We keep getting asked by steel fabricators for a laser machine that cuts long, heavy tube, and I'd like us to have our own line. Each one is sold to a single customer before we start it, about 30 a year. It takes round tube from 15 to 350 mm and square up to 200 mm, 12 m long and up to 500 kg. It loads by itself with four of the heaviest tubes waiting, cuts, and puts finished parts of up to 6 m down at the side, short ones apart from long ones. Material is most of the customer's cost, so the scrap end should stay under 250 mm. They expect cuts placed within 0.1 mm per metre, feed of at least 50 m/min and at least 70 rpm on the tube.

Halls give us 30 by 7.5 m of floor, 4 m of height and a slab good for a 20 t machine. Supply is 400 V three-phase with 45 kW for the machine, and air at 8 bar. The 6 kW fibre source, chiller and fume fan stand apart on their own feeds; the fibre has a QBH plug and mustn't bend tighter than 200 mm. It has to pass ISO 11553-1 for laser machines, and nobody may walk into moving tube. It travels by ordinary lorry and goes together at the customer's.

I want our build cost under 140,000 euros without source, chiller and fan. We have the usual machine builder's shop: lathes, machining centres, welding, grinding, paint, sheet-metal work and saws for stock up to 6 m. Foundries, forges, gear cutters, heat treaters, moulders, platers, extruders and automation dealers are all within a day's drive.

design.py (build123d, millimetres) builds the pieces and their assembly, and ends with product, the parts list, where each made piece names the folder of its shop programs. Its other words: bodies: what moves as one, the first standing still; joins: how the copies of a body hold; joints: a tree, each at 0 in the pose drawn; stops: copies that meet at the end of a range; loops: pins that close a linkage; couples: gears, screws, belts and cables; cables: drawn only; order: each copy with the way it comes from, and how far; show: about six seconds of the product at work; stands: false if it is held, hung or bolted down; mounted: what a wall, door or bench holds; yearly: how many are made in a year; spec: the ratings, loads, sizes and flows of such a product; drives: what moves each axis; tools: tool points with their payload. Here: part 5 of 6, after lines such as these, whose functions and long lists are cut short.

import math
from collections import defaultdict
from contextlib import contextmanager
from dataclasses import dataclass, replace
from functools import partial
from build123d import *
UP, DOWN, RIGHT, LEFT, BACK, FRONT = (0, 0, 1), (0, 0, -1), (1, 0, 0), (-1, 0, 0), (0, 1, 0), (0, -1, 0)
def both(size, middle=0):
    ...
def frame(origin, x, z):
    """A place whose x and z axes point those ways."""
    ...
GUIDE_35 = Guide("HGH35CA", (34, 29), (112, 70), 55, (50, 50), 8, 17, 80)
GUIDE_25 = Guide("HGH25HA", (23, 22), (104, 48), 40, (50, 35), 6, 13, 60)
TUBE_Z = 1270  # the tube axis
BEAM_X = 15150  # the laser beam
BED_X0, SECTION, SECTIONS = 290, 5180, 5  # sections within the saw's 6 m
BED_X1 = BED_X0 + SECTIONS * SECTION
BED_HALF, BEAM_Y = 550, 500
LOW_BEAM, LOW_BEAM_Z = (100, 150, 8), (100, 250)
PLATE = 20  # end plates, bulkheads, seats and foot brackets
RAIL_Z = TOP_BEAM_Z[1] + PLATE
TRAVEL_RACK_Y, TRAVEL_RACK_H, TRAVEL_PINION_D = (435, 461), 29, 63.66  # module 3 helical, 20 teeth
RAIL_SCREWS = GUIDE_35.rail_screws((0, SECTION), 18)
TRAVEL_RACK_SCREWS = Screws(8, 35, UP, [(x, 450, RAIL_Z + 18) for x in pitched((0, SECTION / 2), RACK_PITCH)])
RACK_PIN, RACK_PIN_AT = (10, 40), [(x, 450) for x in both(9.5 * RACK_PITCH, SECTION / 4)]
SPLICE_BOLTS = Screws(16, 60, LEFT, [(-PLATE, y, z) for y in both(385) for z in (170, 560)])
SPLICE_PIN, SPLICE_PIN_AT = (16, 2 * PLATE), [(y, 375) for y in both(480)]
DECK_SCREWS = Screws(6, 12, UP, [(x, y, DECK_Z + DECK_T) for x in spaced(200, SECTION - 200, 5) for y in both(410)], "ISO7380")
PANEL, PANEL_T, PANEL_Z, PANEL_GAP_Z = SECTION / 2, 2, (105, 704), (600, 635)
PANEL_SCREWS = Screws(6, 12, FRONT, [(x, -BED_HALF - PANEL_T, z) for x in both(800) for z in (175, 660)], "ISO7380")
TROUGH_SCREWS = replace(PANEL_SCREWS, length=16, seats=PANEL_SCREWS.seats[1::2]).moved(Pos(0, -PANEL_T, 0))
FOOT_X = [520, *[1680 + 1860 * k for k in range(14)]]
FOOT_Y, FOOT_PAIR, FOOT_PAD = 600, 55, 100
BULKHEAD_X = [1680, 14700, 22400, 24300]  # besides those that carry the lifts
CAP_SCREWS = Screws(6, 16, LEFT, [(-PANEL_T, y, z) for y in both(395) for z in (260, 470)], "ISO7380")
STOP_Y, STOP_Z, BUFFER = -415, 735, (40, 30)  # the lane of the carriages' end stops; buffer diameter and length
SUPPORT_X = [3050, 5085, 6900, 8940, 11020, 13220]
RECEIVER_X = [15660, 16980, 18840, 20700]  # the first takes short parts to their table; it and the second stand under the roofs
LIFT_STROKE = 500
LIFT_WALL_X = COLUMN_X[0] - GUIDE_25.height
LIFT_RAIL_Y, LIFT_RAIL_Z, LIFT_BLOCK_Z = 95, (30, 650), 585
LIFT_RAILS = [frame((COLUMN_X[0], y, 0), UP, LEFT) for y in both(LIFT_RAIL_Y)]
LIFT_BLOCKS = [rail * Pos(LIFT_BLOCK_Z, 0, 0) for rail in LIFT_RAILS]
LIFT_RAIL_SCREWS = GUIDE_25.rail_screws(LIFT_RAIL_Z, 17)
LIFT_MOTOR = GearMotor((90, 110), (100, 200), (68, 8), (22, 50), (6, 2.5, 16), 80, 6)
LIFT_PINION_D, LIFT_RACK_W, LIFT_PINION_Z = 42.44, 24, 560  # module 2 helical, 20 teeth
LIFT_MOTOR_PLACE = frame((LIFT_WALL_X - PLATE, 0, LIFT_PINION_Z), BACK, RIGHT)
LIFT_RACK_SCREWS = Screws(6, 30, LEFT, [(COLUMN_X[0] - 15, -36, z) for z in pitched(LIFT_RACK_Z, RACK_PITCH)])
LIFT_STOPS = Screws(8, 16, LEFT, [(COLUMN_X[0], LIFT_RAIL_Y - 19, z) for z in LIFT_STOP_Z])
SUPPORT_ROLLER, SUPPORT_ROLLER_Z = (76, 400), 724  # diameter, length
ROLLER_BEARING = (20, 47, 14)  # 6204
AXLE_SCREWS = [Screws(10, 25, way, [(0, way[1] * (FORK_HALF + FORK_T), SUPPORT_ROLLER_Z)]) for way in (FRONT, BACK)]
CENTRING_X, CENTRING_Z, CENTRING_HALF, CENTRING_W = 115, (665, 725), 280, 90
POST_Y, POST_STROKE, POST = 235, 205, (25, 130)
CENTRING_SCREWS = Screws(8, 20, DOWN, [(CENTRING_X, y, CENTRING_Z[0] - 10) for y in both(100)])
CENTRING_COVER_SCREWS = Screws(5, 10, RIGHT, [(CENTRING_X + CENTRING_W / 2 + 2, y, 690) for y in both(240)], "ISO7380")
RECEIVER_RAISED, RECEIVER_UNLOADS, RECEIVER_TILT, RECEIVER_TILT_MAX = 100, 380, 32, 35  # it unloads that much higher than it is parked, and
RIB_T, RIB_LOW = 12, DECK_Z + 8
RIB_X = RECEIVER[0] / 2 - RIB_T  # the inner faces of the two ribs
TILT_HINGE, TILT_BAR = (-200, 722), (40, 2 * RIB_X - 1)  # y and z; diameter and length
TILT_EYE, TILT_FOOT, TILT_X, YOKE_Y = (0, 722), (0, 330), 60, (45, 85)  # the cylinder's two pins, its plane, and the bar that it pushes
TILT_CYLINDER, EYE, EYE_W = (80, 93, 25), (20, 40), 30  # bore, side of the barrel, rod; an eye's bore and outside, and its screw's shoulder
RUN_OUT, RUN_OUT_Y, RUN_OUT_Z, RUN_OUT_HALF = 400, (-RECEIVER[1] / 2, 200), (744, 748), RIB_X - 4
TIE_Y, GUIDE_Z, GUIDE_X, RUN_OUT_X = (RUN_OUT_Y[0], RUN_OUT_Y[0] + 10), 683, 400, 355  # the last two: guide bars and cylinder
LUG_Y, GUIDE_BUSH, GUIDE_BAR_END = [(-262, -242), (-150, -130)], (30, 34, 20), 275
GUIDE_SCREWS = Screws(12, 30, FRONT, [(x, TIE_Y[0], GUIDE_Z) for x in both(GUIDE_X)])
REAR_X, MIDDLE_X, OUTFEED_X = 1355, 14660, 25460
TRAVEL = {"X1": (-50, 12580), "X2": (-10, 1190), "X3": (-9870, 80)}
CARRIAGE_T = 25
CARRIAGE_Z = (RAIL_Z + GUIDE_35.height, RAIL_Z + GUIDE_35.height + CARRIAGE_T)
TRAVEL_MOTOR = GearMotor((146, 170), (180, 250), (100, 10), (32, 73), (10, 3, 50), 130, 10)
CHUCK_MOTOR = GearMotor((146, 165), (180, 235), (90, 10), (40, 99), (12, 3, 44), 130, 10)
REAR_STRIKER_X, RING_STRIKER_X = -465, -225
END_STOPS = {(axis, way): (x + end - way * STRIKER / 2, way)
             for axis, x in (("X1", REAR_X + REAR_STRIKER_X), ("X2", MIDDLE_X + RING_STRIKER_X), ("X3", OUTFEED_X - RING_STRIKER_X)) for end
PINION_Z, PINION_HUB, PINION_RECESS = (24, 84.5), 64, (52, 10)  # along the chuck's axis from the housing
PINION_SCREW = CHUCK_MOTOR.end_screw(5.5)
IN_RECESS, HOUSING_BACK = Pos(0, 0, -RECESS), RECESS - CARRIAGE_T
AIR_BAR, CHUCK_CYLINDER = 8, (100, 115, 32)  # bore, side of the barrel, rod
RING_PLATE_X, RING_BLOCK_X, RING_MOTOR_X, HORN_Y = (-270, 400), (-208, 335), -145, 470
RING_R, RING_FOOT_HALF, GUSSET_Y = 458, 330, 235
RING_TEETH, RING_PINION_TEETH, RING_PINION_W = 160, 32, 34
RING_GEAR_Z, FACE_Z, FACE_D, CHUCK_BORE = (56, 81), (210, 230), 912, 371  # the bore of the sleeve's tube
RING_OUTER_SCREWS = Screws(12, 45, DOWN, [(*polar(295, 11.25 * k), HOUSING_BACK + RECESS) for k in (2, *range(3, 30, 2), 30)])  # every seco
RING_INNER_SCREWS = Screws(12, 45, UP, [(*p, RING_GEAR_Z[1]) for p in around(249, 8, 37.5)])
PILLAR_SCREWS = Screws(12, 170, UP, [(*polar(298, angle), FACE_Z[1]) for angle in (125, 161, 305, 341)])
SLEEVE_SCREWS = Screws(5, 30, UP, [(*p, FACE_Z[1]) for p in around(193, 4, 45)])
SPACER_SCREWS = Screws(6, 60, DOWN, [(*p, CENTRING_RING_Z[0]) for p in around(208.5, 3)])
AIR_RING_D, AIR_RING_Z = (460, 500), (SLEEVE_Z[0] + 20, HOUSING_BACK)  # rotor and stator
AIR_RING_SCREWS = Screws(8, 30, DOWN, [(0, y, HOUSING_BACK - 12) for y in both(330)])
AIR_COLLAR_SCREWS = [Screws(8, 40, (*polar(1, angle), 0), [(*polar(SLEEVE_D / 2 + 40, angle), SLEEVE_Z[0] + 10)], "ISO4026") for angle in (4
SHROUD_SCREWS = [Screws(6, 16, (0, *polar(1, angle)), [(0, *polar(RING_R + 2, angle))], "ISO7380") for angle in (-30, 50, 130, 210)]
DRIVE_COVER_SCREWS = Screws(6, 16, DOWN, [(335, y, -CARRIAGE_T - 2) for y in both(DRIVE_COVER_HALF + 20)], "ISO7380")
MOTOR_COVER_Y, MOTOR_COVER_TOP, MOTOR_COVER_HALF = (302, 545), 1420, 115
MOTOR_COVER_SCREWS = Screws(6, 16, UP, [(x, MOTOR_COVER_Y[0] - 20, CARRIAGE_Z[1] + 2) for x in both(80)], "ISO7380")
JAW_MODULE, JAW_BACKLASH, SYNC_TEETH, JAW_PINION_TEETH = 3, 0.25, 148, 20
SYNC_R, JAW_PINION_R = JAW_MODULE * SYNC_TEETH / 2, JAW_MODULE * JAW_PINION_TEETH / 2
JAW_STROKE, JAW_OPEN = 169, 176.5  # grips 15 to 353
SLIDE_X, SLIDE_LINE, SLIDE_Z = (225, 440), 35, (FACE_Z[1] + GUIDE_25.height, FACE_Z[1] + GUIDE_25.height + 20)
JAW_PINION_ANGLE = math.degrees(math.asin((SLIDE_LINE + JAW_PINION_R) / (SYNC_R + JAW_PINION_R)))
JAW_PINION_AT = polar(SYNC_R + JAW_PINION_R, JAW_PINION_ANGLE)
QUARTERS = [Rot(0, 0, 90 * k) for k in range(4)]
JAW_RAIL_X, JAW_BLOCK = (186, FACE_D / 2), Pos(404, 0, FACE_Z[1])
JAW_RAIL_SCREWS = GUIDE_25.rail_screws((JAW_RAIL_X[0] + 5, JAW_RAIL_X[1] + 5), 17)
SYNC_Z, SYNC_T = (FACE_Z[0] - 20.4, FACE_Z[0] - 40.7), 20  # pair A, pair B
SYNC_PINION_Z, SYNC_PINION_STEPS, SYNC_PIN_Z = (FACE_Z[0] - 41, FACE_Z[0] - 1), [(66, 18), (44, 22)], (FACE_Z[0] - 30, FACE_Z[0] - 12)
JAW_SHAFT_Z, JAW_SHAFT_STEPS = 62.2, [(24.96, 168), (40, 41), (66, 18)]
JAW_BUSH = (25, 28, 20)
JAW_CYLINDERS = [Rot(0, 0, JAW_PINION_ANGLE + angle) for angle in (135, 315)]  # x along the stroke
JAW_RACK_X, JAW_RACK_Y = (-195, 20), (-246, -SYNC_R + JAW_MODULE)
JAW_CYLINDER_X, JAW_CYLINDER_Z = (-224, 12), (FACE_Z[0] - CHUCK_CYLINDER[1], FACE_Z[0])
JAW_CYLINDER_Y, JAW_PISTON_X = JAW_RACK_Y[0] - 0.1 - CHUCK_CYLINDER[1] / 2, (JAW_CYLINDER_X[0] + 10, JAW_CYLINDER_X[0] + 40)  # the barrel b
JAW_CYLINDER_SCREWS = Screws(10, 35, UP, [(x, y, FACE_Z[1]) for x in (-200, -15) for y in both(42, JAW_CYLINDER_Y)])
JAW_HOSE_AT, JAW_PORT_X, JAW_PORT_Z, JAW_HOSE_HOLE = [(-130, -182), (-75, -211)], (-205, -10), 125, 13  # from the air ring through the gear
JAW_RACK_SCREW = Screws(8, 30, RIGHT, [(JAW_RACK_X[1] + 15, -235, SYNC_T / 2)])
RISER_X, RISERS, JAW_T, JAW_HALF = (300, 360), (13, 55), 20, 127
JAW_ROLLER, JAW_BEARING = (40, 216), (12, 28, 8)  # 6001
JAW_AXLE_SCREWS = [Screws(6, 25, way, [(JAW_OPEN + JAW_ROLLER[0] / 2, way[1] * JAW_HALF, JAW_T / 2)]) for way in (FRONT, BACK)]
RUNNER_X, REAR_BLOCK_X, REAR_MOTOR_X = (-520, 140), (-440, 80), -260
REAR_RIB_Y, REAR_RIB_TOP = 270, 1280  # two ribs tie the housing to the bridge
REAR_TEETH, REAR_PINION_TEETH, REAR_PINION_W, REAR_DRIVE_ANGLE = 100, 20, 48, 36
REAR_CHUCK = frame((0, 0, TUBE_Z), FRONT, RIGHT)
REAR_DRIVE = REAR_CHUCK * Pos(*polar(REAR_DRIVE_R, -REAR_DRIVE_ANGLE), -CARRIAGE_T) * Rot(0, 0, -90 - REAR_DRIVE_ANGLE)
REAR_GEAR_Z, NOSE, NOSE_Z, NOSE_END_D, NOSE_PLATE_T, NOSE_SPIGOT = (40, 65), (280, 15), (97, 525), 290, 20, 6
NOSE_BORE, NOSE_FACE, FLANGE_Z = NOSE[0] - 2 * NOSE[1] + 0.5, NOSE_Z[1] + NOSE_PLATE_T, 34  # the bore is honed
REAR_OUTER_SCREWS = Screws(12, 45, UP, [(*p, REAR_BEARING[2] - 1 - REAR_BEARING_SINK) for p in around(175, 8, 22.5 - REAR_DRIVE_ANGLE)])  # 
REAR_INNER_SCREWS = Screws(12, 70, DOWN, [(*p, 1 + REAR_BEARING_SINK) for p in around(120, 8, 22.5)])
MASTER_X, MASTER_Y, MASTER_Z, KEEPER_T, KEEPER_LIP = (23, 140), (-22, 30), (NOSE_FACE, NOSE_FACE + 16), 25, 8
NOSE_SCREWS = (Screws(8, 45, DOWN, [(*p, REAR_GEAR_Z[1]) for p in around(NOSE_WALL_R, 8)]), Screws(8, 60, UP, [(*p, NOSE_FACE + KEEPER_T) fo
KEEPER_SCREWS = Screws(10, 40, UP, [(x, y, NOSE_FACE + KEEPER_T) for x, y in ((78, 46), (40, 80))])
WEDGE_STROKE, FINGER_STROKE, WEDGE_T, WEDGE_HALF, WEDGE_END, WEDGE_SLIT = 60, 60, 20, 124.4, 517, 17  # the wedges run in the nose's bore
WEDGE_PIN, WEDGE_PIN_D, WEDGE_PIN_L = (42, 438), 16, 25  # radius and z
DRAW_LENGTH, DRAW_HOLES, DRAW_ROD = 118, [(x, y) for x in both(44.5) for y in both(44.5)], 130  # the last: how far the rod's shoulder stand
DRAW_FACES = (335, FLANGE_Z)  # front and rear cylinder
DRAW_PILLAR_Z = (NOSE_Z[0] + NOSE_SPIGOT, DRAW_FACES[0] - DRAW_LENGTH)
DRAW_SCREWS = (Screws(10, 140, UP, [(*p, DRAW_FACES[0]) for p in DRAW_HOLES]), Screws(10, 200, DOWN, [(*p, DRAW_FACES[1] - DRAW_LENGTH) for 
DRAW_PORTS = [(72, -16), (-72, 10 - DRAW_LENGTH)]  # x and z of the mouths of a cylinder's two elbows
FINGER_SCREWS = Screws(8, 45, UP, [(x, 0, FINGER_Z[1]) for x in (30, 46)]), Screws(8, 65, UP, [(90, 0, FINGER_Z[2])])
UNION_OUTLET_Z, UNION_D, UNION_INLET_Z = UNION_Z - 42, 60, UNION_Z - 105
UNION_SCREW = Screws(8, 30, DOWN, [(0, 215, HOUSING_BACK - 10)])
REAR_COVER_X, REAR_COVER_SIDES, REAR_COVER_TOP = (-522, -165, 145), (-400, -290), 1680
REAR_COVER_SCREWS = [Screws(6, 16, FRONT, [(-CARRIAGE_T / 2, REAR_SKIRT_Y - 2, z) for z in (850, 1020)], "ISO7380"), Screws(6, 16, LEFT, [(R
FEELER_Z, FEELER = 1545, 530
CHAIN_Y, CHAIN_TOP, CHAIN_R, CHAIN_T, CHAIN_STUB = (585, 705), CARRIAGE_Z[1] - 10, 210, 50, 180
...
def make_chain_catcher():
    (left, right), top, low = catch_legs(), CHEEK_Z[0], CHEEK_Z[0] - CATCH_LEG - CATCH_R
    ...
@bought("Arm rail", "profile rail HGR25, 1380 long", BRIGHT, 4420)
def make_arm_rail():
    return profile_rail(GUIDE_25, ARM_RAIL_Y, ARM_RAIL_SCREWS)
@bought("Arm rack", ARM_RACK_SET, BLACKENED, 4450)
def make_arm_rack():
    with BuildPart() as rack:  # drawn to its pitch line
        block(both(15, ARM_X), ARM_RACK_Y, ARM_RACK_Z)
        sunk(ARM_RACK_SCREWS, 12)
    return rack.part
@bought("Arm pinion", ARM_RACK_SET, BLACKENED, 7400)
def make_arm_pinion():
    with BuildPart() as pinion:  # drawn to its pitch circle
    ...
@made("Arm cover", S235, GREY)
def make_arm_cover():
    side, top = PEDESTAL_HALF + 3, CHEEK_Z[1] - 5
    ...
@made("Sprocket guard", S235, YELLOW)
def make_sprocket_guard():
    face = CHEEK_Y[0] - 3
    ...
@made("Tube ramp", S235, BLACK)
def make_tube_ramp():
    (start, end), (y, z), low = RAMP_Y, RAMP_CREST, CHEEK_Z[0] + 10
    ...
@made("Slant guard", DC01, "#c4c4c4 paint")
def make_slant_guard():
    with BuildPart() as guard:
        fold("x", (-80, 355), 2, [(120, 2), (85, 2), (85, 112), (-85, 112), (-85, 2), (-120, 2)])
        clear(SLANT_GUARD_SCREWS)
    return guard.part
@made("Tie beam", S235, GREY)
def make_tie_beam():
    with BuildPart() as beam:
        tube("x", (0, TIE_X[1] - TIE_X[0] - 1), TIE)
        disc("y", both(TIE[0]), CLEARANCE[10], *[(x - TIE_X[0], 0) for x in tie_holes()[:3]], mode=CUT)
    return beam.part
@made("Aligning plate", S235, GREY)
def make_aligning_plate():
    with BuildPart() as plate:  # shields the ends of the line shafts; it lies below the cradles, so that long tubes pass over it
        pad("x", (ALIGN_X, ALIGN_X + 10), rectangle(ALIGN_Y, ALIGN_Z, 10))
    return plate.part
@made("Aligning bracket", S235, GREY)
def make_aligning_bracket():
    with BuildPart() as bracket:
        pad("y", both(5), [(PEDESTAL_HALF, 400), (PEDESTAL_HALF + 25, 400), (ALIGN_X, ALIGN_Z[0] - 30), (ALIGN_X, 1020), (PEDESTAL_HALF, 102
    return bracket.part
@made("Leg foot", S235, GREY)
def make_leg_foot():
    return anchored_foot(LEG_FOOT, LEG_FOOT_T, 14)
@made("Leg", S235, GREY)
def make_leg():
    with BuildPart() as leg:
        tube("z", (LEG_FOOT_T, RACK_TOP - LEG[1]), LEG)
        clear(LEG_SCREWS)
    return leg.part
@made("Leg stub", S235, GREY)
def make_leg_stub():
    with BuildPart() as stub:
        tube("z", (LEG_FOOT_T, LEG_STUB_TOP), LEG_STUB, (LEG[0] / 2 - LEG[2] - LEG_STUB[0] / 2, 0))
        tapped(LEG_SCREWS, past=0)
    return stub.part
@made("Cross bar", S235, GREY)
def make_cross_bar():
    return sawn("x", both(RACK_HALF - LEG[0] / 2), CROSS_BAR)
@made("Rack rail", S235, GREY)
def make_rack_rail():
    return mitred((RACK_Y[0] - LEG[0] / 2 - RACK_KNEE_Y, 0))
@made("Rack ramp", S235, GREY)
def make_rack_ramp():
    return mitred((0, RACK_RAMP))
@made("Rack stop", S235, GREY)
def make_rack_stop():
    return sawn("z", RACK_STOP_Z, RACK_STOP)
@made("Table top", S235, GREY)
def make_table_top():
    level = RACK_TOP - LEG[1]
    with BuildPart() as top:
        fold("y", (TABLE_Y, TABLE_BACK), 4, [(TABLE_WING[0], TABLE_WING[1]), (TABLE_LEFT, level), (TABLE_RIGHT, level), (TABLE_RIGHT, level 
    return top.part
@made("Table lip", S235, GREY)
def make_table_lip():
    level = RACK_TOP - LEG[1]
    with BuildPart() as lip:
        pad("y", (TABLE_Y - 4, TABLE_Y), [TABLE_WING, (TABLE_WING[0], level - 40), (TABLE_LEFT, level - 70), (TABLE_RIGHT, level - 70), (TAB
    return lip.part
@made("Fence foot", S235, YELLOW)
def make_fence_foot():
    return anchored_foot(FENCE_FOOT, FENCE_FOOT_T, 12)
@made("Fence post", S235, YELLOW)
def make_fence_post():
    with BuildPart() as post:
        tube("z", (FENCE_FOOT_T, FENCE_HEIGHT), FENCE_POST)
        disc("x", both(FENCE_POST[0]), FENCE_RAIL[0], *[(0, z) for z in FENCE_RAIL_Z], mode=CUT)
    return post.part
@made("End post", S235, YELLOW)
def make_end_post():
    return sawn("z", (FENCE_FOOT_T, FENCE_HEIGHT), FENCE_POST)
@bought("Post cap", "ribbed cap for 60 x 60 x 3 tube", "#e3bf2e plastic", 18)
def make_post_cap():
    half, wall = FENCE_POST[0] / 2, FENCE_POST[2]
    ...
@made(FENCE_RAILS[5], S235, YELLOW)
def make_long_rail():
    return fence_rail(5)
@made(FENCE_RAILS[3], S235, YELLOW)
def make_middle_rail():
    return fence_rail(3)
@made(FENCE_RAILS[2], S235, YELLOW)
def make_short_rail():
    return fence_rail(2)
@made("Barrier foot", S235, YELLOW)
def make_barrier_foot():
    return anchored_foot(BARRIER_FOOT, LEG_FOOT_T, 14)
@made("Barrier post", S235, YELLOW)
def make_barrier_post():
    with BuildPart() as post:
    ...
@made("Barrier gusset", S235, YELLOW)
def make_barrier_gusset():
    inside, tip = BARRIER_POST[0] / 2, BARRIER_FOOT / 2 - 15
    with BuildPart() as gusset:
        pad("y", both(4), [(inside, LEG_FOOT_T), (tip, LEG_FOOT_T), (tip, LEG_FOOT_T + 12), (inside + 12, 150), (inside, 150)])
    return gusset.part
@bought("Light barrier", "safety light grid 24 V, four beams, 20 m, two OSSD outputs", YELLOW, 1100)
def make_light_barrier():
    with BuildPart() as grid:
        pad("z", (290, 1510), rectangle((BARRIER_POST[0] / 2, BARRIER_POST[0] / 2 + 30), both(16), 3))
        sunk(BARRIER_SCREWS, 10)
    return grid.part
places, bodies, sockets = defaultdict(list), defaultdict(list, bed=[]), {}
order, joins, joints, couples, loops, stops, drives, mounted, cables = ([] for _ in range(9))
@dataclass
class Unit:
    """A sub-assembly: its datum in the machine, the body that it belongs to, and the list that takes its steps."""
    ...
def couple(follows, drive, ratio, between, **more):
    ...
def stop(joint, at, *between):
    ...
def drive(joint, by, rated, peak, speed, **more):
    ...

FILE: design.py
def thrust(bore):
    """What an air cylinder gives, rated and at its peak alike."""
    return 2 * [round(AIR_BAR / 10 * math.pi / 4 * bore ** 2, -1)]

def copies(name):
    piece = MAKERS[name]()
    return [place * piece for place in places[name]]


site = Unit(Pos(), "bed", order)


HALF_TURN = Rot(0, 0, 180)
buffers = {}


def weld_bed_section(k):
    start = BED_X0 + k * SECTION
    inside = lambda xs: [x for x in xs if start < x < start + SECTION]
    middle = Pos(start + SECTION / 2, 0, 0)
    beam_places = [middle * turn * Pos(0, -BEAM_Y, 0) for turn in (Pos(), HALF_TURN)]
    with site.bench(f"bed section {k + 1}") as jig:  # MIG fillet welds, stress-relieved as one
        first = jig.put("Bed end plate", Pos(start + PLATE, 0, 0))
        low = jig.put_all("Low beam", beam_places, RIGHT, weld=[first])
        walls = jig.put_all("Bulkhead", [Pos(x, 0, 0) for x in inside(BULKHEAD_X)], weld=low) if inside(BULKHEAD_X) else []
        if lifts := inside(SUPPORT_X + RECEIVER_X):
            walls += jig.put_all("Lift bulkhead", [Pos(x + LIFT_WALL_X, 0, 0) for x in lifts], weld=low)
        top = jig.put_all("Top beam", beam_places, weld=[first, *walls])
        jig.put("Bed end plate", Pos(start + SECTION, 0, 0), RIGHT, weld=low + top)
        ledges = [jig.put("Deck ledge", middle * turn, weld=[top_beam]) for turn, top_beam in zip((HALF_TURN, Pos()), top)]
        for top_beam, seat in zip(top, ("Rail seat", "Rack seat")):
            jig.put(seat, middle, weld=[top_beam])
        feet = [Pos(x, 0, 0) * turn for turn in (HALF_TURN, Pos()) for x in inside(FOOT_X)]
        for beam, side in zip(low, (feet[:len(feet) // 2], feet[len(feet) // 2:])):
            jig.put_all("Foot bracket", side, DOWN, weld=[beam])
        for x in inside(stop_brackets()):
            jig.put("Stop bracket", Pos(x, 0, 0), weld=ledges[:1])
        pads = [foot * Pos(x, FOOT_Y, 0) for foot in feet for x in both(FOOT_PAIR)]
        mounted.extend(jig.put_all("Levelling foot", pads, DOWN, 80))
        jig.nuts(24, [(p * Pos(0, 0, LOW_BEAM_Z[0])).position for p in pads], UP)
    if k:
        bolts = SPLICE_BOLTS.moved(Pos(start, 0, 0))
        site.put_all("Splice pin", [frame((start - PLATE, *spot), UP, RIGHT) for spot in SPLICE_PIN_AT], LEFT, 50, press=[first])
        site.screw(bolts)
        site.nuts(16, [(x + 2 * PLATE, y, z) for x, y, z in bolts.seats], RIGHT)


def lay_rails():
    racks = []
    for start in (BED_X0 + k * SECTION for k in range(SECTIONS)):
        rails = [Pos(start, y, RAIL_Z) for y in both(BEAM_Y)]
        site.put_all("Bed rail", rails)
        site.screw(RAIL_SCREWS.moved(*rails))
        for place in (Pos(start, 0, 0), Pos(start + SECTION / 2, 0, 0)):
            racks.append(site.put("Travel rack", place))
            site.screw(TRAVEL_RACK_SCREWS.moved(place))
            site.put_all("Rack pin", [place * Pos(*spot, RAIL_Z - 16) for spot in RACK_PIN_AT], travel=55, press=racks[-1:])
    return racks


def lay_decks():
    for k, deck in enumerate(DECKS):
        section = site.at(Pos(BED_X0 + k * SECTION, 0, 0))
        section.put(deck)
        section.screw(DECK_SCREWS)


def fit_buffers():
    for key, (x, way) in END_STOPS.items():
        buffers[key] = site.put("Buffer", frame((x - way * BUFFER[1], STOP_Y, STOP_Z), UP, (way, 0, 0)), (way, 0, 0), 25)


def fit_panels():
    middles = [Pos(BED_X0 + (k + 0.5) * PANEL, 0, 0) for k in range(2 * SECTIONS)]
    backs = [middle * HALF_TURN for middle in middles]
    site.put_all("Side panel", middles + backs, UP, 700)
    site.put_all("Chain trough", backs[1:-1], BACK, 300)
    site.put_all("Short trough", [backs[0], backs[-1]], BACK, 300)
    site.screw(PANEL_SCREWS.moved(*middles))
    site.screw(replace(PANEL_SCREWS, seats=PANEL_SCREWS.seats[::2]).moved(*backs))
    site.screw(TROUGH_SCREWS.moved(*backs))


def fit_end_caps():
    for name, place in (("Rear end cap", Pos(BED_X0, 0, 0)), ("Outfeed end cap", Pos(BED_X1, 0, 0) * HALF_TURN)):
        end = site.at(place)
        with end.bench(name.lower(), UP, 800) as jig:
            jig.put(name, way=RIGHT, weld=[jig.put("End cap face")])
        end.screw(CAP_SCREWS)


def fit_lift(station, name, column, raised, weld_head):
    """Drops a column with its rails into the bed and gives it its drive; weld_head welds on what it carries."""
    lift = station.joint(name, "slide", (0, 0, LIFT_BLOCK_Z), UP, (-raised, LIFT_STROKE - raised)).at(Pos(0, 0, raised))
    motor, shaft = station.at(LIFT_MOTOR_PLACE).gear_motor("Lift motor", LIFT_MOTOR, PLATE, name + " pinion")
    pinion = shaft.put("Lift pinion", travel=30)
    shaft.screw(LIFT_MOTOR.end_screw(3))
    with lift.bench(name + " column", UP, 800) as jig:
        weld_head(jig, jig.put(column))
        jig.put_all("Lift rail", LIFT_RAILS, LEFT)
        jig.screw(LIFT_RAIL_SCREWS.moved(*LIFT_RAILS))
        rack = jig.put("Lift rack", way=LEFT)
        jig.screw(LIFT_RACK_SCREWS)
        blocks = jig.on(station.body).put_all("Block 25", [Pos(0, 0, -raised) * place for place in LIFT_BLOCKS], DOWN, 700)
        ends = jig.screw(LIFT_STOPS)
    station.screw(GUIDE_25.block_screws(PLATE).moved(*LIFT_BLOCKS))
    stop(name, -raised, ends[0], blocks[1])
    stop(name, LIFT_STROKE - raised, ends[1], blocks[1])
    couple(name + " pinion", name, -360 / (math.pi * LIFT_PINION_D), [pinion, rack], unit=True)
    drive(name, motor, 3390, 8100, 260, brake=True)
    return lift


def fit_roller(holder, name, names, bearing, length, spare):
    """A roller on two ball bearings along z of the holder's datum; its axle stands out by spare at each end."""
    shell_name, axle_name, bearing_name = names
    roller = holder.joint(name, "hinge", (0, 0, 0), UP)
    shell = roller.put(shell_name)
    shaft = holder.put(axle_name, Pos(0, 0, -spare), UP, length + 20)
    for z, way in ((0, DOWN), (length - bearing[2], UP)):
        inner, outer = holder.step([holder.copy(bearing_name + " inner ring", Pos(0, 0, z)), roller.copy(bearing_name + " outer ring", Pos(0, 0, z))], way, 40)
        joins.extend([[inner, shaft, "press"], [outer, shell, "press"]])


def fit_support(number, x):
    name, centring = f"support {number}", number > 2

    def weld_head(jig, column):
        jig.put("Roller fork", weld=[column])
        if centring:
            jig.put("Centring shelf", way=RIGHT, weld=[jig.put("Shelf bracket", way=RIGHT, weld=[column])])

    lift = fit_lift(site.at(Pos(x, 0, 0)), name, "Support column", 0, weld_head)
    with lift.bench(name + " roller", UP, 200) as jig:
        fit_roller(jig.at(frame((0, -SUPPORT_ROLLER[1] / 2, SUPPORT_ROLLER_Z), RIGHT, BACK)), name + " roller", ("Support roller", "Support axle", "Roller bearing"), ROLLER_BEARING, SUPPORT_ROLLER[1], 4)
    for screws in AXLE_SCREWS:
        lift.screw(screws)
    return lift


def fit_centring(lift):
    sides = [lift.joint(f"{lift.body} {side} post", "slide", (CENTRING_X, 0, CENTRING_Z[1]), way, (0, POST_STROKE)).at(Pos(CENTRING_X, -way[1] * POST_Y, 0) * Rot(0, 0, 90 - 90 * way[1])) for side, way in (("front", BACK), ("back", FRONT))]
    slide, *carriages = lift.step([lift.copy("Centring slide"), *[side.copy("Centring carriage") for side in sides]])
    lift.screw(CENTRING_SCREWS)
    for side, carriage in zip(sides, carriages):
        side.put("Centring post", Pos(0, 0, CENTRING_Z[1] + 20), travel=30)
        for end in (0, POST_STROKE):
            stop(side.body, end, carriage, slide)
    lift.put("Centring cover")
    lift.screw(CENTRING_COVER_SCREWS)
    couple(sides[1].body, sides[0].body, 1, carriages[::-1], unit=True)
    drive(sides[0].body, [slide, carriages[0]], *thrust(40), 300)


def fit_receiver(number, x):
    def weld_head(jig, column):
        jig.put("Hinge bar", Pos(0, *TILT_HINGE), weld=[column])
        jig.put("Eye boss", way=RIGHT, weld=[column])

    return fit_lift(site.at(Pos(x, 0, 0)), f"receiver {number}", "Receiver column", RECEIVER_RAISED, weld_head)


def weld_plate(plate):
    """The tipping frame, with a pair of bushed lugs on each rib."""
    top = plate.put("Receiving plate")
    ribs = plate.put_all("Hinge rib", [Pos(-RIB_X - RIB_T, 0, 0), Pos(RIB_X, 0, 0)], DOWN, weld=[top])
    plate.put("Cylinder rib", way=DOWN, weld=[plate.put("Tilt yoke", way=DOWN, weld=ribs)])
    for side, rib in zip((-1, 1), ribs):
        for ys in LUG_Y:
            place = Pos(0, ys[0], 0) if side > 0 else Pos(0, ys[1], 0) * HALF_TURN
            lug = plate.put("Cylinder lug" if side > 0 and ys == LUG_Y[0] else "Guide lug", place, DOWN, weld=[rib])
            plate.put("Guide bush", frame((side * GUIDE_X, ys[0], GUIDE_Z), UP, BACK), FRONT, 30, press=[lug])


def fit_run_out(plate, out):
    """Its cylinder and guide bars pass under the hinge bar from behind; gives the cylinder as a unit."""
    seat = frame((RUN_OUT_X, LUG_Y[0][1], GUIDE_Z), RIGHT, FRONT)
    cylinder = plate.step([plate.copy("Run-out cylinder", seat), out.copy("Run-out cylinder rod", seat)], BACK, 600)
    out.put_all("Guide bar", [Pos(), Pos(-2 * GUIDE_X, 0, 0)], BACK, 600)
    out.screw(GUIDE_SCREWS)
    for end in (0, RUN_OUT):
        stop(out.body, end, *cylinder)
    drive(out.body, cylinder, 330, 390, 300)  # drawing in, and pushing out
    return plate.at(seat)


def fit_plate(lift):
    """Gives the barrels of its two cylinders, as units."""
    name, hinge = lift.body, Pos(0, *TILT_HINGE)
    tipped = hinge * Rot(RECEIVER_TILT, 0, 0) * hinge.inverse()
    plate = lift.joint(name + " tilt", "hinge", hinge.position, RIGHT, (-RECEIVER_TILT, RECEIVER_TILT_MAX - RECEIVER_TILT)).at(tipped)
    foot, eye = Vector(TILT_X, *TILT_FOOT), (tipped * Pos(TILT_X, *TILT_EYE)).position
    barrel = lift.joint(name + " cylinder", "hinge", foot, RIGHT)
    rod = barrel.joint(name + " rod", "slide", foot, (eye - foot).normalized())
    cylinder = lift.step([barrel.copy("Tilt cylinder", frame(foot, RIGHT, eye - foot)), rod.copy("Tilt cylinder rod", frame(eye, RIGHT, eye - foot))], RIGHT, 60)
    lift.put("Eye screw", frame((TILT_X + EYE_W / 2, *TILT_FOOT), UP, RIGHT), RIGHT, 120, aside=(0, 0, 700))
    out = plate.joint(name + " run-out", "slide", (GUIDE_X, LUG_Y[0][0], GUIDE_Z), FRONT, (0, RUN_OUT), after={name: RECEIVER_UNLOADS})
    with plate.bench(name + " plate", UP, 300) as jig:
        weld_plate(jig)
        with jig.on(out.body).bench(out.body, FRONT, 520) as bridge:
            bridge.put("Run-out tie", way=DOWN, weld=[bridge.put("Run-out sheet")])
    for way in (LEFT, RIGHT):
        lift.put("Hinge screw", frame((way[0] * (TILT_BAR[1] / 2 + 13), *TILT_HINGE), UP, way), way, 45)
    plate.put("Eye screw", frame((TILT_X - EYE_W / 2, *TILT_EYE), UP, LEFT), LEFT, 150, aside=(0, 300, -330))
    loops.append({"between": [rod.body, plate.body], "at": lift.point(eye), "axis": list(RIGHT)})
    drive(plate.body, cylinder, 690, 800, 25)  # fully tipped, and level
    return barrel.at(frame(foot, RIGHT, eye - foot)), fit_run_out(plate, out)


@contextmanager
def on_rails(slide, block_xs, way, travel):
    """Runs the blocks in from an end of the rails, and lowers the carriage onto them."""
    blocks = carriage_blocks(block_xs)
    slide.put_all("Block 35", blocks, way, travel)
    with slide.bench(slide.body + " carriage", UP, 1200) as carriage:
        yield carriage
    for side, aside in ((blocks[::2], (0, -400, 0)), (blocks[1::2], (0, 400, 0))):
        slide.screw(GUIDE_35.block_screws(CARRIAGE_T).moved(*side), aside)


def fit_travel(carriage, motor_x, striker):
    """Gear motor and pinion of a carriage whose frame is welded."""
    axis = carriage.body
    seat = carriage.at(travel_motor_place(motor_x))
    motor, shaft = seat.gear_motor("Travel motor", TRAVEL_MOTOR, CARRIAGE_T, axis + " pinion")
    pinion = shaft.put("Travel pinion", travel=70)
    shaft.screw(TRAVEL_MOTOR.end_screw(6))
    couple(shaft.body, axis, -360 / (math.pi * TRAVEL_PINION_D), [pinion, travel_racks[int((seat.point((0, 0, 0))[0] - BED_X0) // (SECTION / 2))]], unit=True)
    drive(axis, motor, 5400, 13500, 1000)
    for end, way in zip(TRAVEL[axis], (1, -1)):
        stop(axis, end, striker, buffers[axis, way])


def fit_chuck_drive(seat, axis, pinion, turn):
    motor, shaft = seat.gear_motor("Chuck motor", CHUCK_MOTOR, CARRIAGE_T, axis + " pinion", turn)
    gear = shaft.put(pinion, Pos(0, 0, PINION_Z[0] + CARRIAGE_T), travel=70)
    shaft.put("Pinion washer", Pos(0, 0, CHUCK_MOTOR.shaft[1] + 0.5), travel=20)
    shaft.screw(PINION_SCREW)
    drive(axis, motor, 500, 1250, 480)
    return gear


def fit_jaw_pair(rotor, pair, rings, jaw_name):
    """One cylinder and the two opposite jaws that it moves; pair is 0 or 1."""
    name, ring_z = f"{rotor.body} jaws {'AB'[pair]}", SYNC_Z[pair]
    ring_body, ring = rings[pair]
    mount = rotor.at(JAW_CYLINDERS[pair])
    rod = mount.joint(name, "slide", (0, JAW_CYLINDER_Y, sum(JAW_CYLINDER_Z) / 2), RIGHT, (0, JAW_STROKE))
    with mount.bench(name + " cylinder", FRONT, 250) as jig:
        cylinder = jig.step([jig.copy("Jaw cylinder"), jig.copy("Jaw cylinder rod", body=name)])
        rack = jig.on(name).put("Cylinder rack", Pos(0, 0, ring_z), BACK, 60)
        jig.on(name).screw(JAW_RACK_SCREW.moved(Pos(0, 0, ring_z)))
    mount.screw(JAW_CYLINDER_SCREWS)
    couple(ring_body, rod.body, math.degrees(1 / SYNC_R), [ring, rack])
    drive(name, cylinder, *thrust(CHUCK_CYLINDER[0]), 100)
    for end in (0, JAW_STROKE):
        stop(name, end, *cylinder)
    for k in (pair, pair + 2):
        quarter = rotor.at(QUARTERS[k])
        shaft = quarter.joint(f"{rotor.body} jaw {k + 1} pinion", "hinge", (*JAW_PINION_AT, FACE_Z[0]), UP).at(Pos(*JAW_PINION_AT) * Rot(0, 0, JAW_PINION_ANGLE + 180 / JAW_PINION_TEETH))
        front = shaft.put("Jaw pinion shaft", Pos(0, 0, JAW_SHAFT_Z), travel=240)
        back = shaft.put("Linking pinion", Pos(0, 0, SYNC_PINION_Z[0]) if pair else Pos(0, 0, SYNC_PINION_Z[1]) * Rot(180, 0, 0), DOWN, 170)
        shaft.put("Pinion pin", frame((-20, 0, SYNC_PIN_Z[pair]), UP, RIGHT), RIGHT, 50, press=[front, back])
        slide = quarter.joint(f"{rotor.body} jaw {k + 1}", "slide", JAW_BLOCK.position, LEFT)
        slide.put("Block 25", JAW_BLOCK, RIGHT, 120)
        toothed = slide.put("Jaw slide", travel=60)
        slide.screw(GUIDE_25.block_screws(20).moved(JAW_BLOCK))
        slide.put(("Low riser", "High riser")[pair], Pos(0, 0, SLIDE_Z[1]), travel=60)
        top = slide.at(Pos(0, 0, SLIDE_Z[1] + RISERS[pair]))
        top.put(jaw_name, travel=100)
        slide.screw(riser_screws(RISERS[pair]))
        if jaw_name == "Roller jaw":
            with top.bench(slide.body + " roller", UP, 100) as jig:
                place = frame((JAW_OPEN + JAW_ROLLER[0] / 2, -JAW_ROLLER[1] / 2, JAW_T / 2), RIGHT, BACK)
                fit_roller(jig.at(place), slide.body + " roller", ("Jaw roller", "Jaw axle", "Jaw bearing"), JAW_BEARING, JAW_ROLLER[1], 4)
            for screws in JAW_AXLE_SCREWS:
                top.screw(screws)
        couple(shaft.body, ring_body, -SYNC_TEETH / JAW_PINION_TEETH, [back, ring])
        couple(slide.body, shaft.body, -math.radians(JAW_PINION_R), [toothed, front])


def build_ring_rotor(chuck, axis, jaw_name):
    """The turning part of a ring chuck with its bearing; gives its ring gear."""
    rotor = chuck.joint(axis, "hinge", (0, 0, 0), UP)
    face = rotor.put("Face plate")
    rotor.put_all("Jaw bush", [Pos(*p, FACE_Z[0]) for p in jaw_pinion_centres()], travel=40, press=[face])
    rails = [turn * Pos(0, 0, FACE_Z[1]) for turn in QUARTERS]
    rotor.put_all("Jaw rail", rails, travel=40)
    rotor.screw(JAW_RAIL_SCREWS.moved(*rails))
    rotor.put("Chuck sleeve", way=DOWN)
    rotor.screw(SLEEVE_SCREWS)
    rings = []
    for letter, z in zip("AB", SYNC_Z):
        ring = rotor.joint(f"{axis} ring {letter}", "hinge", (0, 0, z), UP)
        rings.append((ring.body, ring.put("Linking ring", Pos(0, 0, z) * Rot(0, 0, JAW_PINION_ANGLE), DOWN, 320)))
    for pair in (0, 1):
        fit_jaw_pair(rotor, pair, rings, jaw_name)
    rotor.put_all("Rotor pillar", [Pos(x, y, RING_GEAR_Z[1]) for x, y, _ in PILLAR_SCREWS.seats], DOWN)
    with rotor.bench(axis + " gear and bearing", DOWN, 300) as jig:
        gear = jig.put("Ring gear")
        jig.put_all("Jaw bush", [Pos(*p, RING_GEAR_Z[1] - JAW_BUSH[2]) for p in jaw_pinion_centres()], travel=40, press=[gear])
        jig.step([jig.copy("Ring bearing outer ring", body=chuck.body), jig.copy("Ring bearing inner ring")], DOWN, 60)
        jig.screw(RING_INNER_SCREWS)
        jig.put("Centring ring", way=DOWN, travel=80)
        jig.put("Ring spacer", travel=60)
        jig.screw(SPACER_SCREWS)
    rotor.screw(PILLAR_SCREWS)
    for mount in (rotor.at(turn) for turn in JAW_CYLINDERS):
        for spot, x in zip(JAW_HOSE_AT, JAW_PORT_X):
            cable(8, AIR, run(mount, [(*spot, AIR_RING_Z[1]), (*spot, JAW_PORT_Z), (x, JAW_RACK_Y[0] + 20, JAW_PORT_Z), (x, JAW_RACK_Y[0], JAW_PORT_Z)], 25))
    return gear


def fit_ring_carriage(number, x, facing, jaw_name, **waits):
    """facing is 1 for jaws toward +x; the other carriage is its mirror image, from the same pieces."""
    axis, spin = f"X{number}", f"U{number}"
    along = lambda distance, y=0, z=0: Pos(facing * distance, y, z)
    turn = Pos() if facing > 0 else HALF_TURN
    flip = Pos() if facing > 0 else Pos(0, 0, sum(CARRIAGE_Z)) * Rot(0, 180, 0)
    slide = site.at(Pos(x, 0, 0)).joint(axis, "slide", (0, BEAM_Y, RAIL_Z + 15), RIGHT, TRAVEL[axis], **waits)
    with on_rails(slide, [facing * v for v in RING_BLOCK_X], RIGHT, BED_X1 - x + 500) as carriage:
        plate, middle = carriage.put("Carriage plate", flip), along(-CARRIAGE_T / 2, 0, TUBE_Z)
        housing = carriage.put("Chuck housing", middle, weld=[plate])
        carriage.put_all("Housing gusset", [Pos(0, y, 0) * turn for y in both(GUSSET_Y)], (-facing, 0, 0), weld=[plate, housing])
        striker = carriage.put("Striker", along(RING_STRIKER_X), DOWN, weld=[plate])
        carriage.put("Chain bracket", along(RING_CHAIN_X), BACK, weld=[plate])
        chuck = carriage.at(frame((0, 0, TUBE_Z), FRONT, (facing, 0, 0)))
        pinion = fit_chuck_drive(chuck.at(RING_DRIVE), spin, "Ring pinion", 180 / RING_PINION_TEETH)
        seat = chuck.at(IN_RECESS)
        with seat.bench(spin + " rotor", UP, 300) as jig:
            gear = build_ring_rotor(jig, spin, jaw_name)
        seat.screw(RING_OUTER_SCREWS)
        seat.step([seat.copy("Air ring"), seat.copy("Air ring rotor", body=spin)], DOWN, 90)
        seat.screw(AIR_RING_SCREWS)
        for screws in AIR_COLLAR_SCREWS:
            seat.on(spin).screw(screws)
        couple(spin + " pinion", spin, -RING_TEETH / RING_PINION_TEETH, [pinion, gear])
        fit_travel(carriage, facing * RING_MOTOR_X, striker)
        carriage.put_all("Buffer", [frame((facing * RING_PLATE_X[1], y, sum(CARRIAGE_Z) / 2), UP, (facing, 0, 0)) for y in both(HORN_Y)], (facing, 0, 0), 25)
        carriage.put("Chuck shroud", middle * turn, (facing, 0, 0), 400)
        for screws in SHROUD_SCREWS:
            carriage.screw(screws.moved(middle))
        with chuck.bench(spin + " drive cover", RIGHT, 250) as jig:
            jig.put("Drive cover cheek", way=RIGHT, weld=[jig.put("Drive cover")])
        chuck.screw(DRIVE_COVER_SCREWS)
    slide.put("Chain bend", along(RING_CHAIN_X, sum(CHAIN_Y) * (facing < 0)) * turn, (-facing, 0, 0), 70, aside=(0, 0, 600))
    slide.screw(CHAIN_SCREWS.moved(along(RING_CHAIN_X)))
    with slide.at(along(RING_MOTOR_X)).bench(axis + " motor cover", (-facing, 0, 0), 60, (0, 0, 700)) as jig:
        cover = jig.put("Motor cover")
        jig.put("Motor cover cheek", along(-MOTOR_COVER_HALF - 1), (-facing, 0, 0), weld=[cover])
        jig.put("Motor cover back", way=BACK, weld=[cover])
    slide.screw(MOTOR_COVER_SCREWS.moved(along(RING_MOTOR_X)))
    return slide


def build_rear_spindle(chuck):
    """Nose, wedges and fingers of the rear chuck; gives its gear."""
    rotor = chuck.joint("U1", "hinge", (0, 0, 0), UP)
    rods = [rotor.joint(f"U1 jaws {letter}", "slide", (0, 0, face), DOWN, (0, WEDGE_STROKE)) for letter, face in zip("AB", DRAW_FACES)]

    def fit_cylinder(unit, pair, way):
        place = Pos(0, 0, DRAW_FACES[pair]) * QUARTERS[pair]
        cylinder = unit.step([unit.copy("Draw cylinder", place), unit.copy("Draw cylinder rod", place, rods[pair].body)], way, 170)
        drive(rods[pair].body, cylinder, *thrust(CHUCK_CYLINDER[0]), 100)
        for end in (0, WEDGE_STROKE):
            stop(rods[pair].body, end, *cylinder)
        for x, z in DRAW_PORTS:
            outlet = UNION_OUTLET_Z - DRAW_FACES[pair]
            cable(6, AIR, run(unit.at(place), [(math.copysign(UNION_D / 2, x), 0, outlet), (x, 0, outlet), (x, 0, z)], 20))

    rotor.put("Nose flange", Pos(0, 0, FLANGE_Z))
    fit_cylinder(rotor, 1, DOWN)
    rods[1].put("Long wedge", QUARTERS[1], travel=40)
    rotor.put_all("Cylinder pillar", [Pos(*p, DRAW_PILLAR_Z[0]) for p in DRAW_HOLES], travel=450)
    rotor.screw(DRAW_SCREWS[1])
    with rotor.bench("front draw cylinder", RIGHT, 300) as jig:
        fit_cylinder(jig, 0, UP)
        jig.on(rods[0].body).put("Short wedge", travel=80)
    rotor.screw(DRAW_SCREWS[0])
    rotor.put("Nose tube", travel=550)
    rotor.screw(NOSE_SCREWS[0])
    rotor.put("Nose plate", Pos(0, 0, NOSE_Z[1] - NOSE_SPIGOT), travel=40)
    jaws = [rotor.at(turn).joint(f"U1 jaw {k + 1}", "slide", (WEDGE_PIN[0], 0, sum(MASTER_Z) / 2), RIGHT) for k, turn in enumerate(QUARTERS)]
    for jaw in jaws:
        with jaw.bench(jaw.body, UP, 160) as weldment:
            weldment.put("Jaw tab", way=DOWN, weld=[weldment.put("Master jaw")])
    rotor.put_all("Jaw keeper", QUARTERS, travel=40)
    rotor.screw(KEEPER_SCREWS.moved(*QUARTERS))
    rotor.screw(NOSE_SCREWS[1])
    for k, jaw in enumerate(jaws):
        jaw.put("Wedge pin", wedge_pin_seat(), FRONT, 190)
        loops.append({"between": [rods[k % 2].body, jaw.body], "type": "slot", "at": jaw.point((WEDGE_PIN[0], 0, WEDGE_PIN[1])), "axis": jaw.way(BACK), "along": jaw.way(Vector(FINGER_STROKE, 0, WEDGE_STROKE).normalized())})
        jaw.put("Stepped finger", travel=60)
        for screws in FINGER_SCREWS:
            jaw.screw(screws)
    return rotor.put("Spindle gear", way=DOWN, travel=180)


def fit_rear_carriage():
    slide = site.at(Pos(REAR_X, 0, 0)).joint("X1", "slide", (0, BEAM_Y, RAIL_Z + 15), RIGHT, TRAVEL["X1"])
    with on_rails(slide, REAR_BLOCK_X, LEFT, 1400) as carriage:
        housing = carriage.put("Rear housing")
        runners = [carriage.put(name, way=DOWN, weld=[housing]) for name in ("Front runner", "Back runner")]
        bridge = carriage.put("Rear bridge", weld=runners)
        carriage.put_all("Rear rib", [Pos(0, y, 0) for y in both(REAR_RIB_Y)], travel=600, weld=[housing, bridge])
        striker = carriage.put("Striker", Pos(REAR_STRIKER_X, 0, 0), DOWN, weld=runners[:1])
        carriage.put("Chain bracket", Pos(REAR_CHAIN_X, 0, 0), BACK, weld=runners[1:])
        chuck = carriage.at(REAR_CHUCK * IN_RECESS)
        chuck.step([chuck.copy("Rear bearing outer ring"), chuck.copy("Rear bearing inner ring", body="U1")], UP, 60)
        chuck.screw(REAR_OUTER_SCREWS)
        pinion = fit_chuck_drive(carriage.at(REAR_DRIVE), "U1", "Spindle pinion", 180 / REAR_PINION_TEETH)
        with chuck.bench("U1 spindle", UP, 300) as jig:
            gear = build_rear_spindle(jig)
        chuck.on("U1").screw(REAR_INNER_SCREWS, (0, 0, -700))
        chuck.step([chuck.copy("Union stator"), chuck.copy("Union rotor", body="U1")], DOWN, 60)
        chuck.screw(UNION_SCREW)
        couple("U1 pinion", "U1", -REAR_TEETH / REAR_PINION_TEETH, [pinion, gear])
        fit_travel(carriage, REAR_MOTOR_X, striker)
    slide.put("Chain bend", Pos(REAR_CHAIN_X, 0, 0), LEFT, 70, aside=(0, 0, 600))
    slide.screw(CHAIN_SCREWS.moved(Pos(REAR_CHAIN_X, 0, 0)))
    with slide.bench("rear chuck cover", UP, 900) as jig:  # TIG seams, ground flush
        front = jig.put("Spindle hood")
        back = jig.put("Motor hood", way=LEFT, weld=[front])
        jig.put("Hood step", way=RIGHT, weld=[back])
        jig.put("Spindle hood face", way=RIGHT, weld=[front])
        jig.put("Motor hood back", way=LEFT, weld=[back])
        jig.put("Tube feeler", frame((REAR_COVER_X[2], 0, FEELER_Z), UP, RIGHT), RIGHT, 40)
        jig.nuts(16, [(REAR_COVER_X[2] - 2, 0, FEELER_Z)], LEFT)
    for screws in REAR_COVER_SCREWS:
        slide.screw(screws)
    return slide


def fit_ball_screw(base, slide, place):
    """A ball screw with both bearings, its coupling and its motor; gives the copies that drive the slide."""
    axis, seat = slide.body, base.at(place)
    lead, nut_z, far = BALL_SCREWS[axis]
    with seat.bench(axis + " screw", RIGHT, 100) as jig:
        spindle = jig.joint(axis + " screw", "hinge", (0, 0, 0), UP)
        screw, nut = jig.step([spindle.copy(axis + " ball screw"), jig.copy(axis + " ball nut", Pos(0, 0, nut_z), axis)])
        jig.put("Screw bracket", travel=100)
        jig.put("Screw support", Pos(0, 0, far), DOWN, 40)
        spindle.put("Screw coupling", travel=100)
        motor = jig.step([jig.copy("Slide motor"), spindle.copy("Slide motor shaft")], UP, 60)
        jig.screw(SLIDE_MOTOR_SCREWS)
        for screws in COUPLING_SCREWS:
            spindle.screw(screws)
    for screws in screw_seats(axis):
        seat.screw(screws)
    couple(spindle.body, axis, -360 / lead, [screw, nut], unit=True)
    return motor


def fit_guides(base, slide, rail, rails, screws, blocks, way, stop_screws):
    base.put_all(rail, rails, RIGHT, 50)
    base.screw(screws.moved(*rails))
    return slide.put_all("Block 25", blocks, way, 800), base.screw(stop_screws)


def fit_slag_tray():
    origin = site.at(Pos(BEAM_X, 0, 0))
    xs = slag_tray_sides()[0]
    with origin.bench("slag tray") as jig:
        tray = jig.put("Slag tray")
        jig.put("Slag tray end", Pos(xs[0] - 3, 0, 0), LEFT, weld=[tray])
        jig.put("Slag tray end", Pos(xs[1], 0, 0), RIGHT, weld=[tray])
    joins.append([tray, DECKS[2] + "-1", "rests"])

def fit_head():
    origin = site.at(Pos(BEAM_X, 0, 0))
    with origin.bench("portal", UP, 2400) as portal:
        beam, feet = portal.put("Portal beam"), [Pos(PORTAL_X, y, 0) for y in both(PORTAL_Y)]
        for foot in feet:
            mounted.append(portal.put("Portal foot", foot, DOWN, weld=[portal.put("Portal column", foot, DOWN, weld=[beam])]))
        portal.put("Portal seat", way=RIGHT, weld=[beam])
    cross = origin.joint("Y", "slide", Y_BLOCKS[0].position, BACK, both(Y_STROKE))
    blocks, ends = fit_guides(origin, cross, "Y rail", Y_RAILS, Y_RAIL_SCREWS, Y_BLOCKS, FRONT, Y_STOPS)
    stop("Y", -Y_STROKE, ends[0], blocks[2])
    stop("Y", Y_STROKE, ends[1], blocks[3])
    drive("Y", fit_ball_screw(origin, cross, Y_SCREW), 680, 2000, 1000, brake=True)
    cross.put("Cross slide", way=RIGHT, travel=60)
    cross.screw(GUIDE_25.block_screws(25).moved(*Y_BLOCKS))
    cross.screw(nut_screws("Y", 25).moved(Y_SCREW))
    ram = cross.joint("Z", "slide", Z_BLOCKS[0].position, UP, (-Z_STROKE, 0))
    blocks, ends = fit_guides(cross, ram, "Z rail", Z_RAILS, Z_RAIL_SCREWS, Z_BLOCKS, UP, Z_STOPS)
    stop("Z", -Z_STROKE, ends[0], blocks[2])
    stop("Z", 0, ends[1], blocks[3])
    drive("Z", fit_ball_screw(cross, ram, Z_SCREW), 1350, 4000, 500, brake=True)
    ram.put("Head slide", way=RIGHT, travel=60)
    ram.screw(GUIDE_25.block_screws(20).moved(*Z_BLOCKS))
    ram.screw(nut_screws("Z", 20).moved(Z_SCREW))
    lens = ram.joint("focus", "slide", (0, 0, LENS_Z), UP, both(FOCUS_STROKE))
    head = ram.step([ram.copy("Cutting head"), lens.copy("Lens carrier", Pos(0, 0, LENS_Z - 10))], RIGHT, 60)
    ram.screw(HEAD_SCREWS)
    drive("focus", head, 20, 40, 100)
    for end in both(FOCUS_STROKE):
        stop("focus", end, *head)
    ram.put("Chain arm", way=RIGHT, travel=40)
    ram.screw(LOOP_ARM_SCREWS)
    cross.put("Chain mast", way=BACK, travel=60)
    cross.screw(MAST_SCREWS)
    cross.step([cross.copy("Roof chain"), ram.copy("Roof chain end")], UP, 500)
    cross.screw(LOOP_FOOT_SCREWS)
    ram.screw(LOOP_END_SCREWS)
    return cross, ram


def bolt(unit, screws, through):
    """Screws with their nuts behind that much metal."""
    unit.screw(screws)
    unit.nuts(screws.d, [Vector(seat) - Vector(screws.way) * through for seat in screws.seats], tuple(-w for w in screws.way), 25)


def weld_roof_frame(jig, top, beam, joist_xs):
    """Beams and joists under one roof; gives those two lists."""
    z = under_roof(top)
    beams = [jig.put(beam, Pos(0, FRAME_Y[0], z))]
    joists = jig.put_all("Roof joist", [Pos(x, 0, z) for x in joist_xs], weld=beams)
    beams.append(jig.put(beam, Pos(0, FRAME_Y[1], z), BACK, weld=joists))
    return beams, joists


def fit_cabin():
    spots = [(CABIN_FRAME_X[0], 0), (DOOR_X[0] - 35, 0), (CABIN_FRAME_X[0], 1), (CABIN_FRAME_X[1], 1)]
    with site.bench("cabin", UP, 3600) as jig:
        (beams, joists), posts = weld_roof_frame(jig, CABIN_TOP, "Cabin beam", CABIN_FRAME_X), []
        for x, side in spots:
            spot = Pos(x, FRAME_Y[side], 0)
            posts.append(jig.put("Cabin post", spot, DOWN, weld=[beams[side]]))
            mounted.append(jig.put("Frame foot", spot * Rot(0, 0, 180 * side), DOWN, weld=posts[-1:]))
        jamb = jig.put("Door jamb", way=FRONT, weld=beams[:1])
        jig.put("Door sill", way=FRONT, weld=[jamb, posts[1]])
        ends = [jig.put("Bay end", Pos(x, 0, 0), FRONT, weld=[post]) for x, post in zip((BAY_X[0] - 3, BAY_X[1]), posts[2:])]
        jig.put("Top seal", travel=30, glue=[jig.put("Drive bay", way=FRONT, weld=ends)])
        roof = jig.put("Cabin roof", weld=beams)
        middle = Pos(*[sum(span) / 2 for span in ROOF_HOLE])
        jig.put_all("Roof collar", [middle, middle * HALF_TURN], DOWN, 100, weld=[roof])
        lined = jig.put("Cabin side", way=LEFT, weld=[posts[0], posts[2]])
        jig.put("Cabin step", way=RIGHT, weld=joists[1:])
        jig.put("Fume spigot", way=BACK, weld=[jig.put("Cabin back", way=BACK, weld=posts[2:])])
        jig.put("Cabin strip", way=FRONT, weld=[jamb])
        front = jig.put("Cabin front", way=FRONT, weld=posts[:2])
        console = jig.at(Pos(CONSOLE_X, CABIN_Y[0], 0))
        console.put("Console back", way=FRONT, weld=[console.put("Console arm", way=FRONT, weld=[front])])
        jig.put("Cabin lining", way=RIGHT, travel=20, aside=(0, 0, -2600), glue=[lined])
        fit_wall_switches(jig)
    door = site.joint("door", "hinge", (*DOOR_HINGE, HINGE_Z[0]), DOWN, (0, DOOR_OPEN), holds_by="hand")
    with door.bench("door", FRONT, 100) as jig:
        leaf = jig.put("Cabin door")
        jig.put("Armature pad", way=BACK, travel=40, weld=[leaf])
        jig.put("Door armature", way=BACK, travel=40)
        jig.screw(ARMATURE_SCREWS)
        jig.put("Window", way=BACK, travel=40)
        bolt(jig, WINDOW_SCREWS, SKIN + WINDOW_T)
        for z in HINGE_Z:
            hinge = jig.step([site.copy("Hinge pin half", Pos(*DOOR_HINGE, z)), jig.copy("Hinge eye half", Pos(*DOOR_HINGE, z))], FRONT, 40)
            joins.extend([[hinge[0], front, "weld"], [hinge[1], leaf, "weld"]])
    stop("door", 0, leaf, beams[0])
    stop("door", DOOR_OPEN, *hinge)
    site.put("Door switch", way=BACK, travel=40)
    site.screw(SWITCH_SCREWS)
    site.put("Drop flap", way=FRONT, travel=40)
    site.screw(FLAP_SCREWS)


def fit_console():
    console = site.at(Pos(CONSOLE_X, CABIN_Y[0], 0))
    with console.bench("console", FRONT, 150) as jig:
        front = jig.put("Console front")
        jig.put("Console cheek", way=RIGHT, weld=[front])
        jig.put("Console cheek", Pos(-2 * CONSOLE_HALF - SKIN, 0, 0), LEFT, weld=[front])
        tray = jig.put("Keyboard tray", way=DOWN, weld=[front])
        face = jig.at(CONSOLE_FACE)
        face.put("Panel PC", travel=70)
        face.nuts(6, [(*p, -SKIN) for p in SCREEN_STUDS], DOWN, 20)
        face.put_all("Push button", [Pos(x, BUTTON_Y, 0) for x in BUTTON_X[:-1]], travel=50)
        face.put("Stop button", Pos(BUTTON_X[-1], BUTTON_Y, 0), travel=50)
        face.nuts(16, [(x, BUTTON_Y, -SKIN) for x in BUTTON_X], DOWN, 45)
        face.put("Cable gland", Pos(0, KEYBOARD_HOLE_Y, 0), travel=30)
        face.nuts(16, [(0, KEYBOARD_HOLE_Y, -SKIN)], DOWN, 25)
    for screws in CONSOLE_SCREWS:
        console.screw(screws)
    console.put("Keyboard", Pos(0, TRAY_Y[0] + 120, CONSOLE_Z[0]), travel=40, rests=[tray])


def fit_hood():
    ends = [Pos(LEDGE_X[0] + SKIN, 0, 0), Pos(LEDGE_X[1] - SKIN, 0, 0)]
    with site.bench("hood", RIGHT, 400) as jig:
        beams, joists = weld_roof_frame(jig, HOOD_TOP, "Hood beam", HOOD_FRAME_X)
        for x, joist in zip(HOOD_FRAME_X, joists):
            post = jig.put("Hood post", Pos(x, 0, 0), DOWN, weld=[beams[1], joist])
            jig.put("Hood brace", Pos(x, 0, 0), DOWN, weld=[joist, post])
            mounted.append(jig.put("Hood foot", Pos(x, 0, 0), DOWN, weld=[post]))
            jig.put("Foot gusset", Pos(x, 0, 0), FRONT, weld=[post, mounted[-1]])
        bays = [Pos(CABIN_X[1] + k * HOOD_PANEL, 0, 0) for k in (0, 1)]
        backs = jig.put_all("Hood back", bays, BACK, weld=beams[1:])
        panels = jig.put_all("Hood panel", bays, weld=beams)
        jig.put("Hood end", way=RIGHT, weld=[post])
        ledge = jig.put("Hood ledge", way=FRONT, weld=panels)
        jig.put("Ledge end", Pos(LEDGE_X[0], 0, 0), LEFT, weld=[ledge])
        jig.put("Ledge end", ends[1], RIGHT, weld=[ledge])
        for bay, back in zip(bays, backs):
            jig.put("Hood lining", bay, FRONT, 100, aside=(0, 0, -2000), glue=[back])
    site.put("Front curtain", way=BACK, travel=30)
    bolt(site, CURTAIN_SCREWS, SKIN + CURTAIN_T)
    left = frame((LEDGE_X[0] + SKIN, LEDGE_FRONT + CABIN_Y[0], 0), LEFT, UP)
    site.put("Short curtain", ends[0] * Pos(CURTAIN_T, 0, 0), RIGHT, 30)
    site.put("End curtain", ends[1], LEFT, 20)
    for place in (left, ends[1]):
        bolt(site, SIDE_CURTAIN_SCREWS.moved(place), SKIN + CURTAIN_T)


def fit_electrics():
    site.put("Floor seal", travel=10, aside=(0, 400, 0), glue=["Drive bay-1"])
    for name, row in DEVICES.items():
        spots = [on_bay(*spot) for spot in row[-1]]
        site.put_all(name, spots, BACK, 400)
        site.screw(device_screws(name).moved(*spots), (0, 400, 0))
    seat = site.at(on_bay(*BOARD_AT))
    seat.put_all("Board spacer", [Pos(p) for p in BOARD_HOLES], travel=400)
    seat.put("Valve board", Pos(0, 0, BOARD_STAND), travel=400)
    seat.screw(BOARD_SCREWS, (0, 0, 400))
    site.put("Bay cover", way=BACK, travel=100)
    site.screw(BAY_COVER_SCREWS)


def fit_wall_switches(cabin):
    isolator, scanner = cabin.at(ISOLATOR_AT), cabin.at(SCANNER_AT)
    isolator.put("Main switch", way=DOWN, travel=100)
    isolator.put("Switch handle", travel=60)
    isolator.screw(ISOLATOR_SCREWS)
    scanner.put("Lane scanner", travel=60)
    scanner.screw(SCANNER_SCREWS)


def weld_pedestal(jig, number):
    driven = number == DRIVE_STATION
    ends = [jig.put("Pedestal front" if number in OPEN_FRONTS else "Closed front")]
    sides = Pos(-PEDESTAL_INSIDE, 0, 0), Pos(PEDESTAL_HALF, 0, 0)
    walls = [jig.put("Chain motor wall" if driven else "Pedestal wall", sides[0], LEFT, weld=ends)]
    ends.append(jig.put("Pedestal back", weld=walls))
    walls.append(jig.put("Arm motor wall" if driven else "Pedestal wall", sides[1], RIGHT, weld=ends))
    left, right = (jig.put("Upper wall", side, weld=[wall, *ends]) for side, wall in zip(sides, walls))
    jig.put_all("Pedestal foot", [Pos(0, y, 0) for y in PEDESTAL_FOOT_Y], DOWN, weld=walls)
    jig.put("Back stub", way=BACK, weld=ends[1:])
    cheeks = jig.put_all("Chain cheek", [Pos(x, 0, 0) for x in CHEEK_X], weld=ends)
    jig.put("Chain track", weld=cheeks)
    jig.put("Chain catcher", way=DOWN, weld=cheeks)
    jig.put("Chain roof", way=LEFT, weld=[left])
    if number == len(STATION_X) - 1:
        jig.put("Aligning plate", way=RIGHT, weld=jig.put_all("Aligning bracket", [Pos(0, y, 0) for y in ALIGN_BRACKET_Y], RIGHT, weld=[right, walls[1]]))
    pads = [(x, y) for x in both(PEDESTAL_FOOT_X) for y in PEDESTAL_FOOT_Y]
    mounted.extend(jig.put_all("Levelling foot", [Pos(p) for p in pads], DOWN, 100))
    jig.nuts(24, [(*p, PEDESTAL_Z[0]) for p in pads], UP, 80)


def pin_hub(shaft, x, *parts):
    shaft.put("Shaft pin", Pos(x, 0, -SHAFT_PIN[1] / 2), DOWN, 65, press=parts)


def fit_bearing(station, turning, place, name, through, reach, aside=None):
    seat = station.at(place)
    seat.step([seat.copy(name), seat.copy("Flange bearing insert", body=turning)], UP, reach, aside)
    seat.screw(bearing_screws(through), aside)
    seat.on(turning).screw(INSERT_SCREW, aside)


def fit_sprocket(line, shaft, x, flipped=False):
    sprocket = line.put("Sprocket", Pos(x, 0, 0) * Rot(0, 0, 180 * flipped), RIGHT if flipped else LEFT, 1300)
    pin_hub(line, x + (SPROCKET_PIN if flipped else -SPROCKET_PIN), sprocket, shaft)
    return sprocket


def wind_chain(station, name, x, follower, driver):
    """follower and driver are (joint, sprocket)."""
    chain = station.copy(name, Pos(x, 0, 0))
    station.steps.append({"put": [chain], "in_place": "opened"})
    couples.append({"follows": follower[0], "drive": driver[0], "between": [follower[1], driver[1]], "belt": chain})


def fit_loader_motor(station, place, axis, chain, x, sprocket):
    motor, shaft = station.at(place).gear_motor("Loader motor", LOADER_MOTOR, PEDESTAL_T, axis + " motor", aside=Plane(place).to_local_coords(place.position + (0, 500, -900)))
    wheel = shaft.put("Motor sprocket", travel=60)
    shaft.screw(LOADER_MOTOR.end_screw(4))
    wind_chain(station, chain, x, (shaft.body, wheel), (axis, sprocket))
    drive(axis, motor, 500, 1200, 150, brake=True)


def fit_transfer_arm(station, name, pinion):
    arm = station.joint(name, "slide", ARM_BLOCKS[0].position, BACK)
    with arm.bench(name, UP, 300) as jig:
        beam = jig.put("Transfer arm")
        jig.put("Arm cradle", Pos(ARM_X - ARM[0] / 2 - 10, 0, 0), LEFT, weld=[beam])
        jig.put("Arm cradle", Pos(ARM_X + ARM[0] / 2, 0, 0), RIGHT, weld=[beam])
        jig.put("Arm rail", ARM_RAIL, RIGHT, 40)
        jig.screw(ARM_RAIL_SCREWS.moved(ARM_RAIL))
        rack = jig.put("Arm rack", way=DOWN, travel=40)
        jig.screw(ARM_RACK_SCREWS)
        jig.on(station.body).put_all("Block 25", ARM_BLOCKS, FRONT, 1450)
        jig.screw(ARM_STOPS)
    station.put("Guide pad", way=RIGHT, travel=40)
    for place, through in zip(ARM_BLOCKS, (PEDESTAL_T, PEDESTAL_T + PAD_T)):
        station.screw(GUIDE_25.block_screws(through).moved(place))
    couple(name, "loader arms", -math.radians(ARM_PINION_D / 2), [rack, pinion], unit=True)
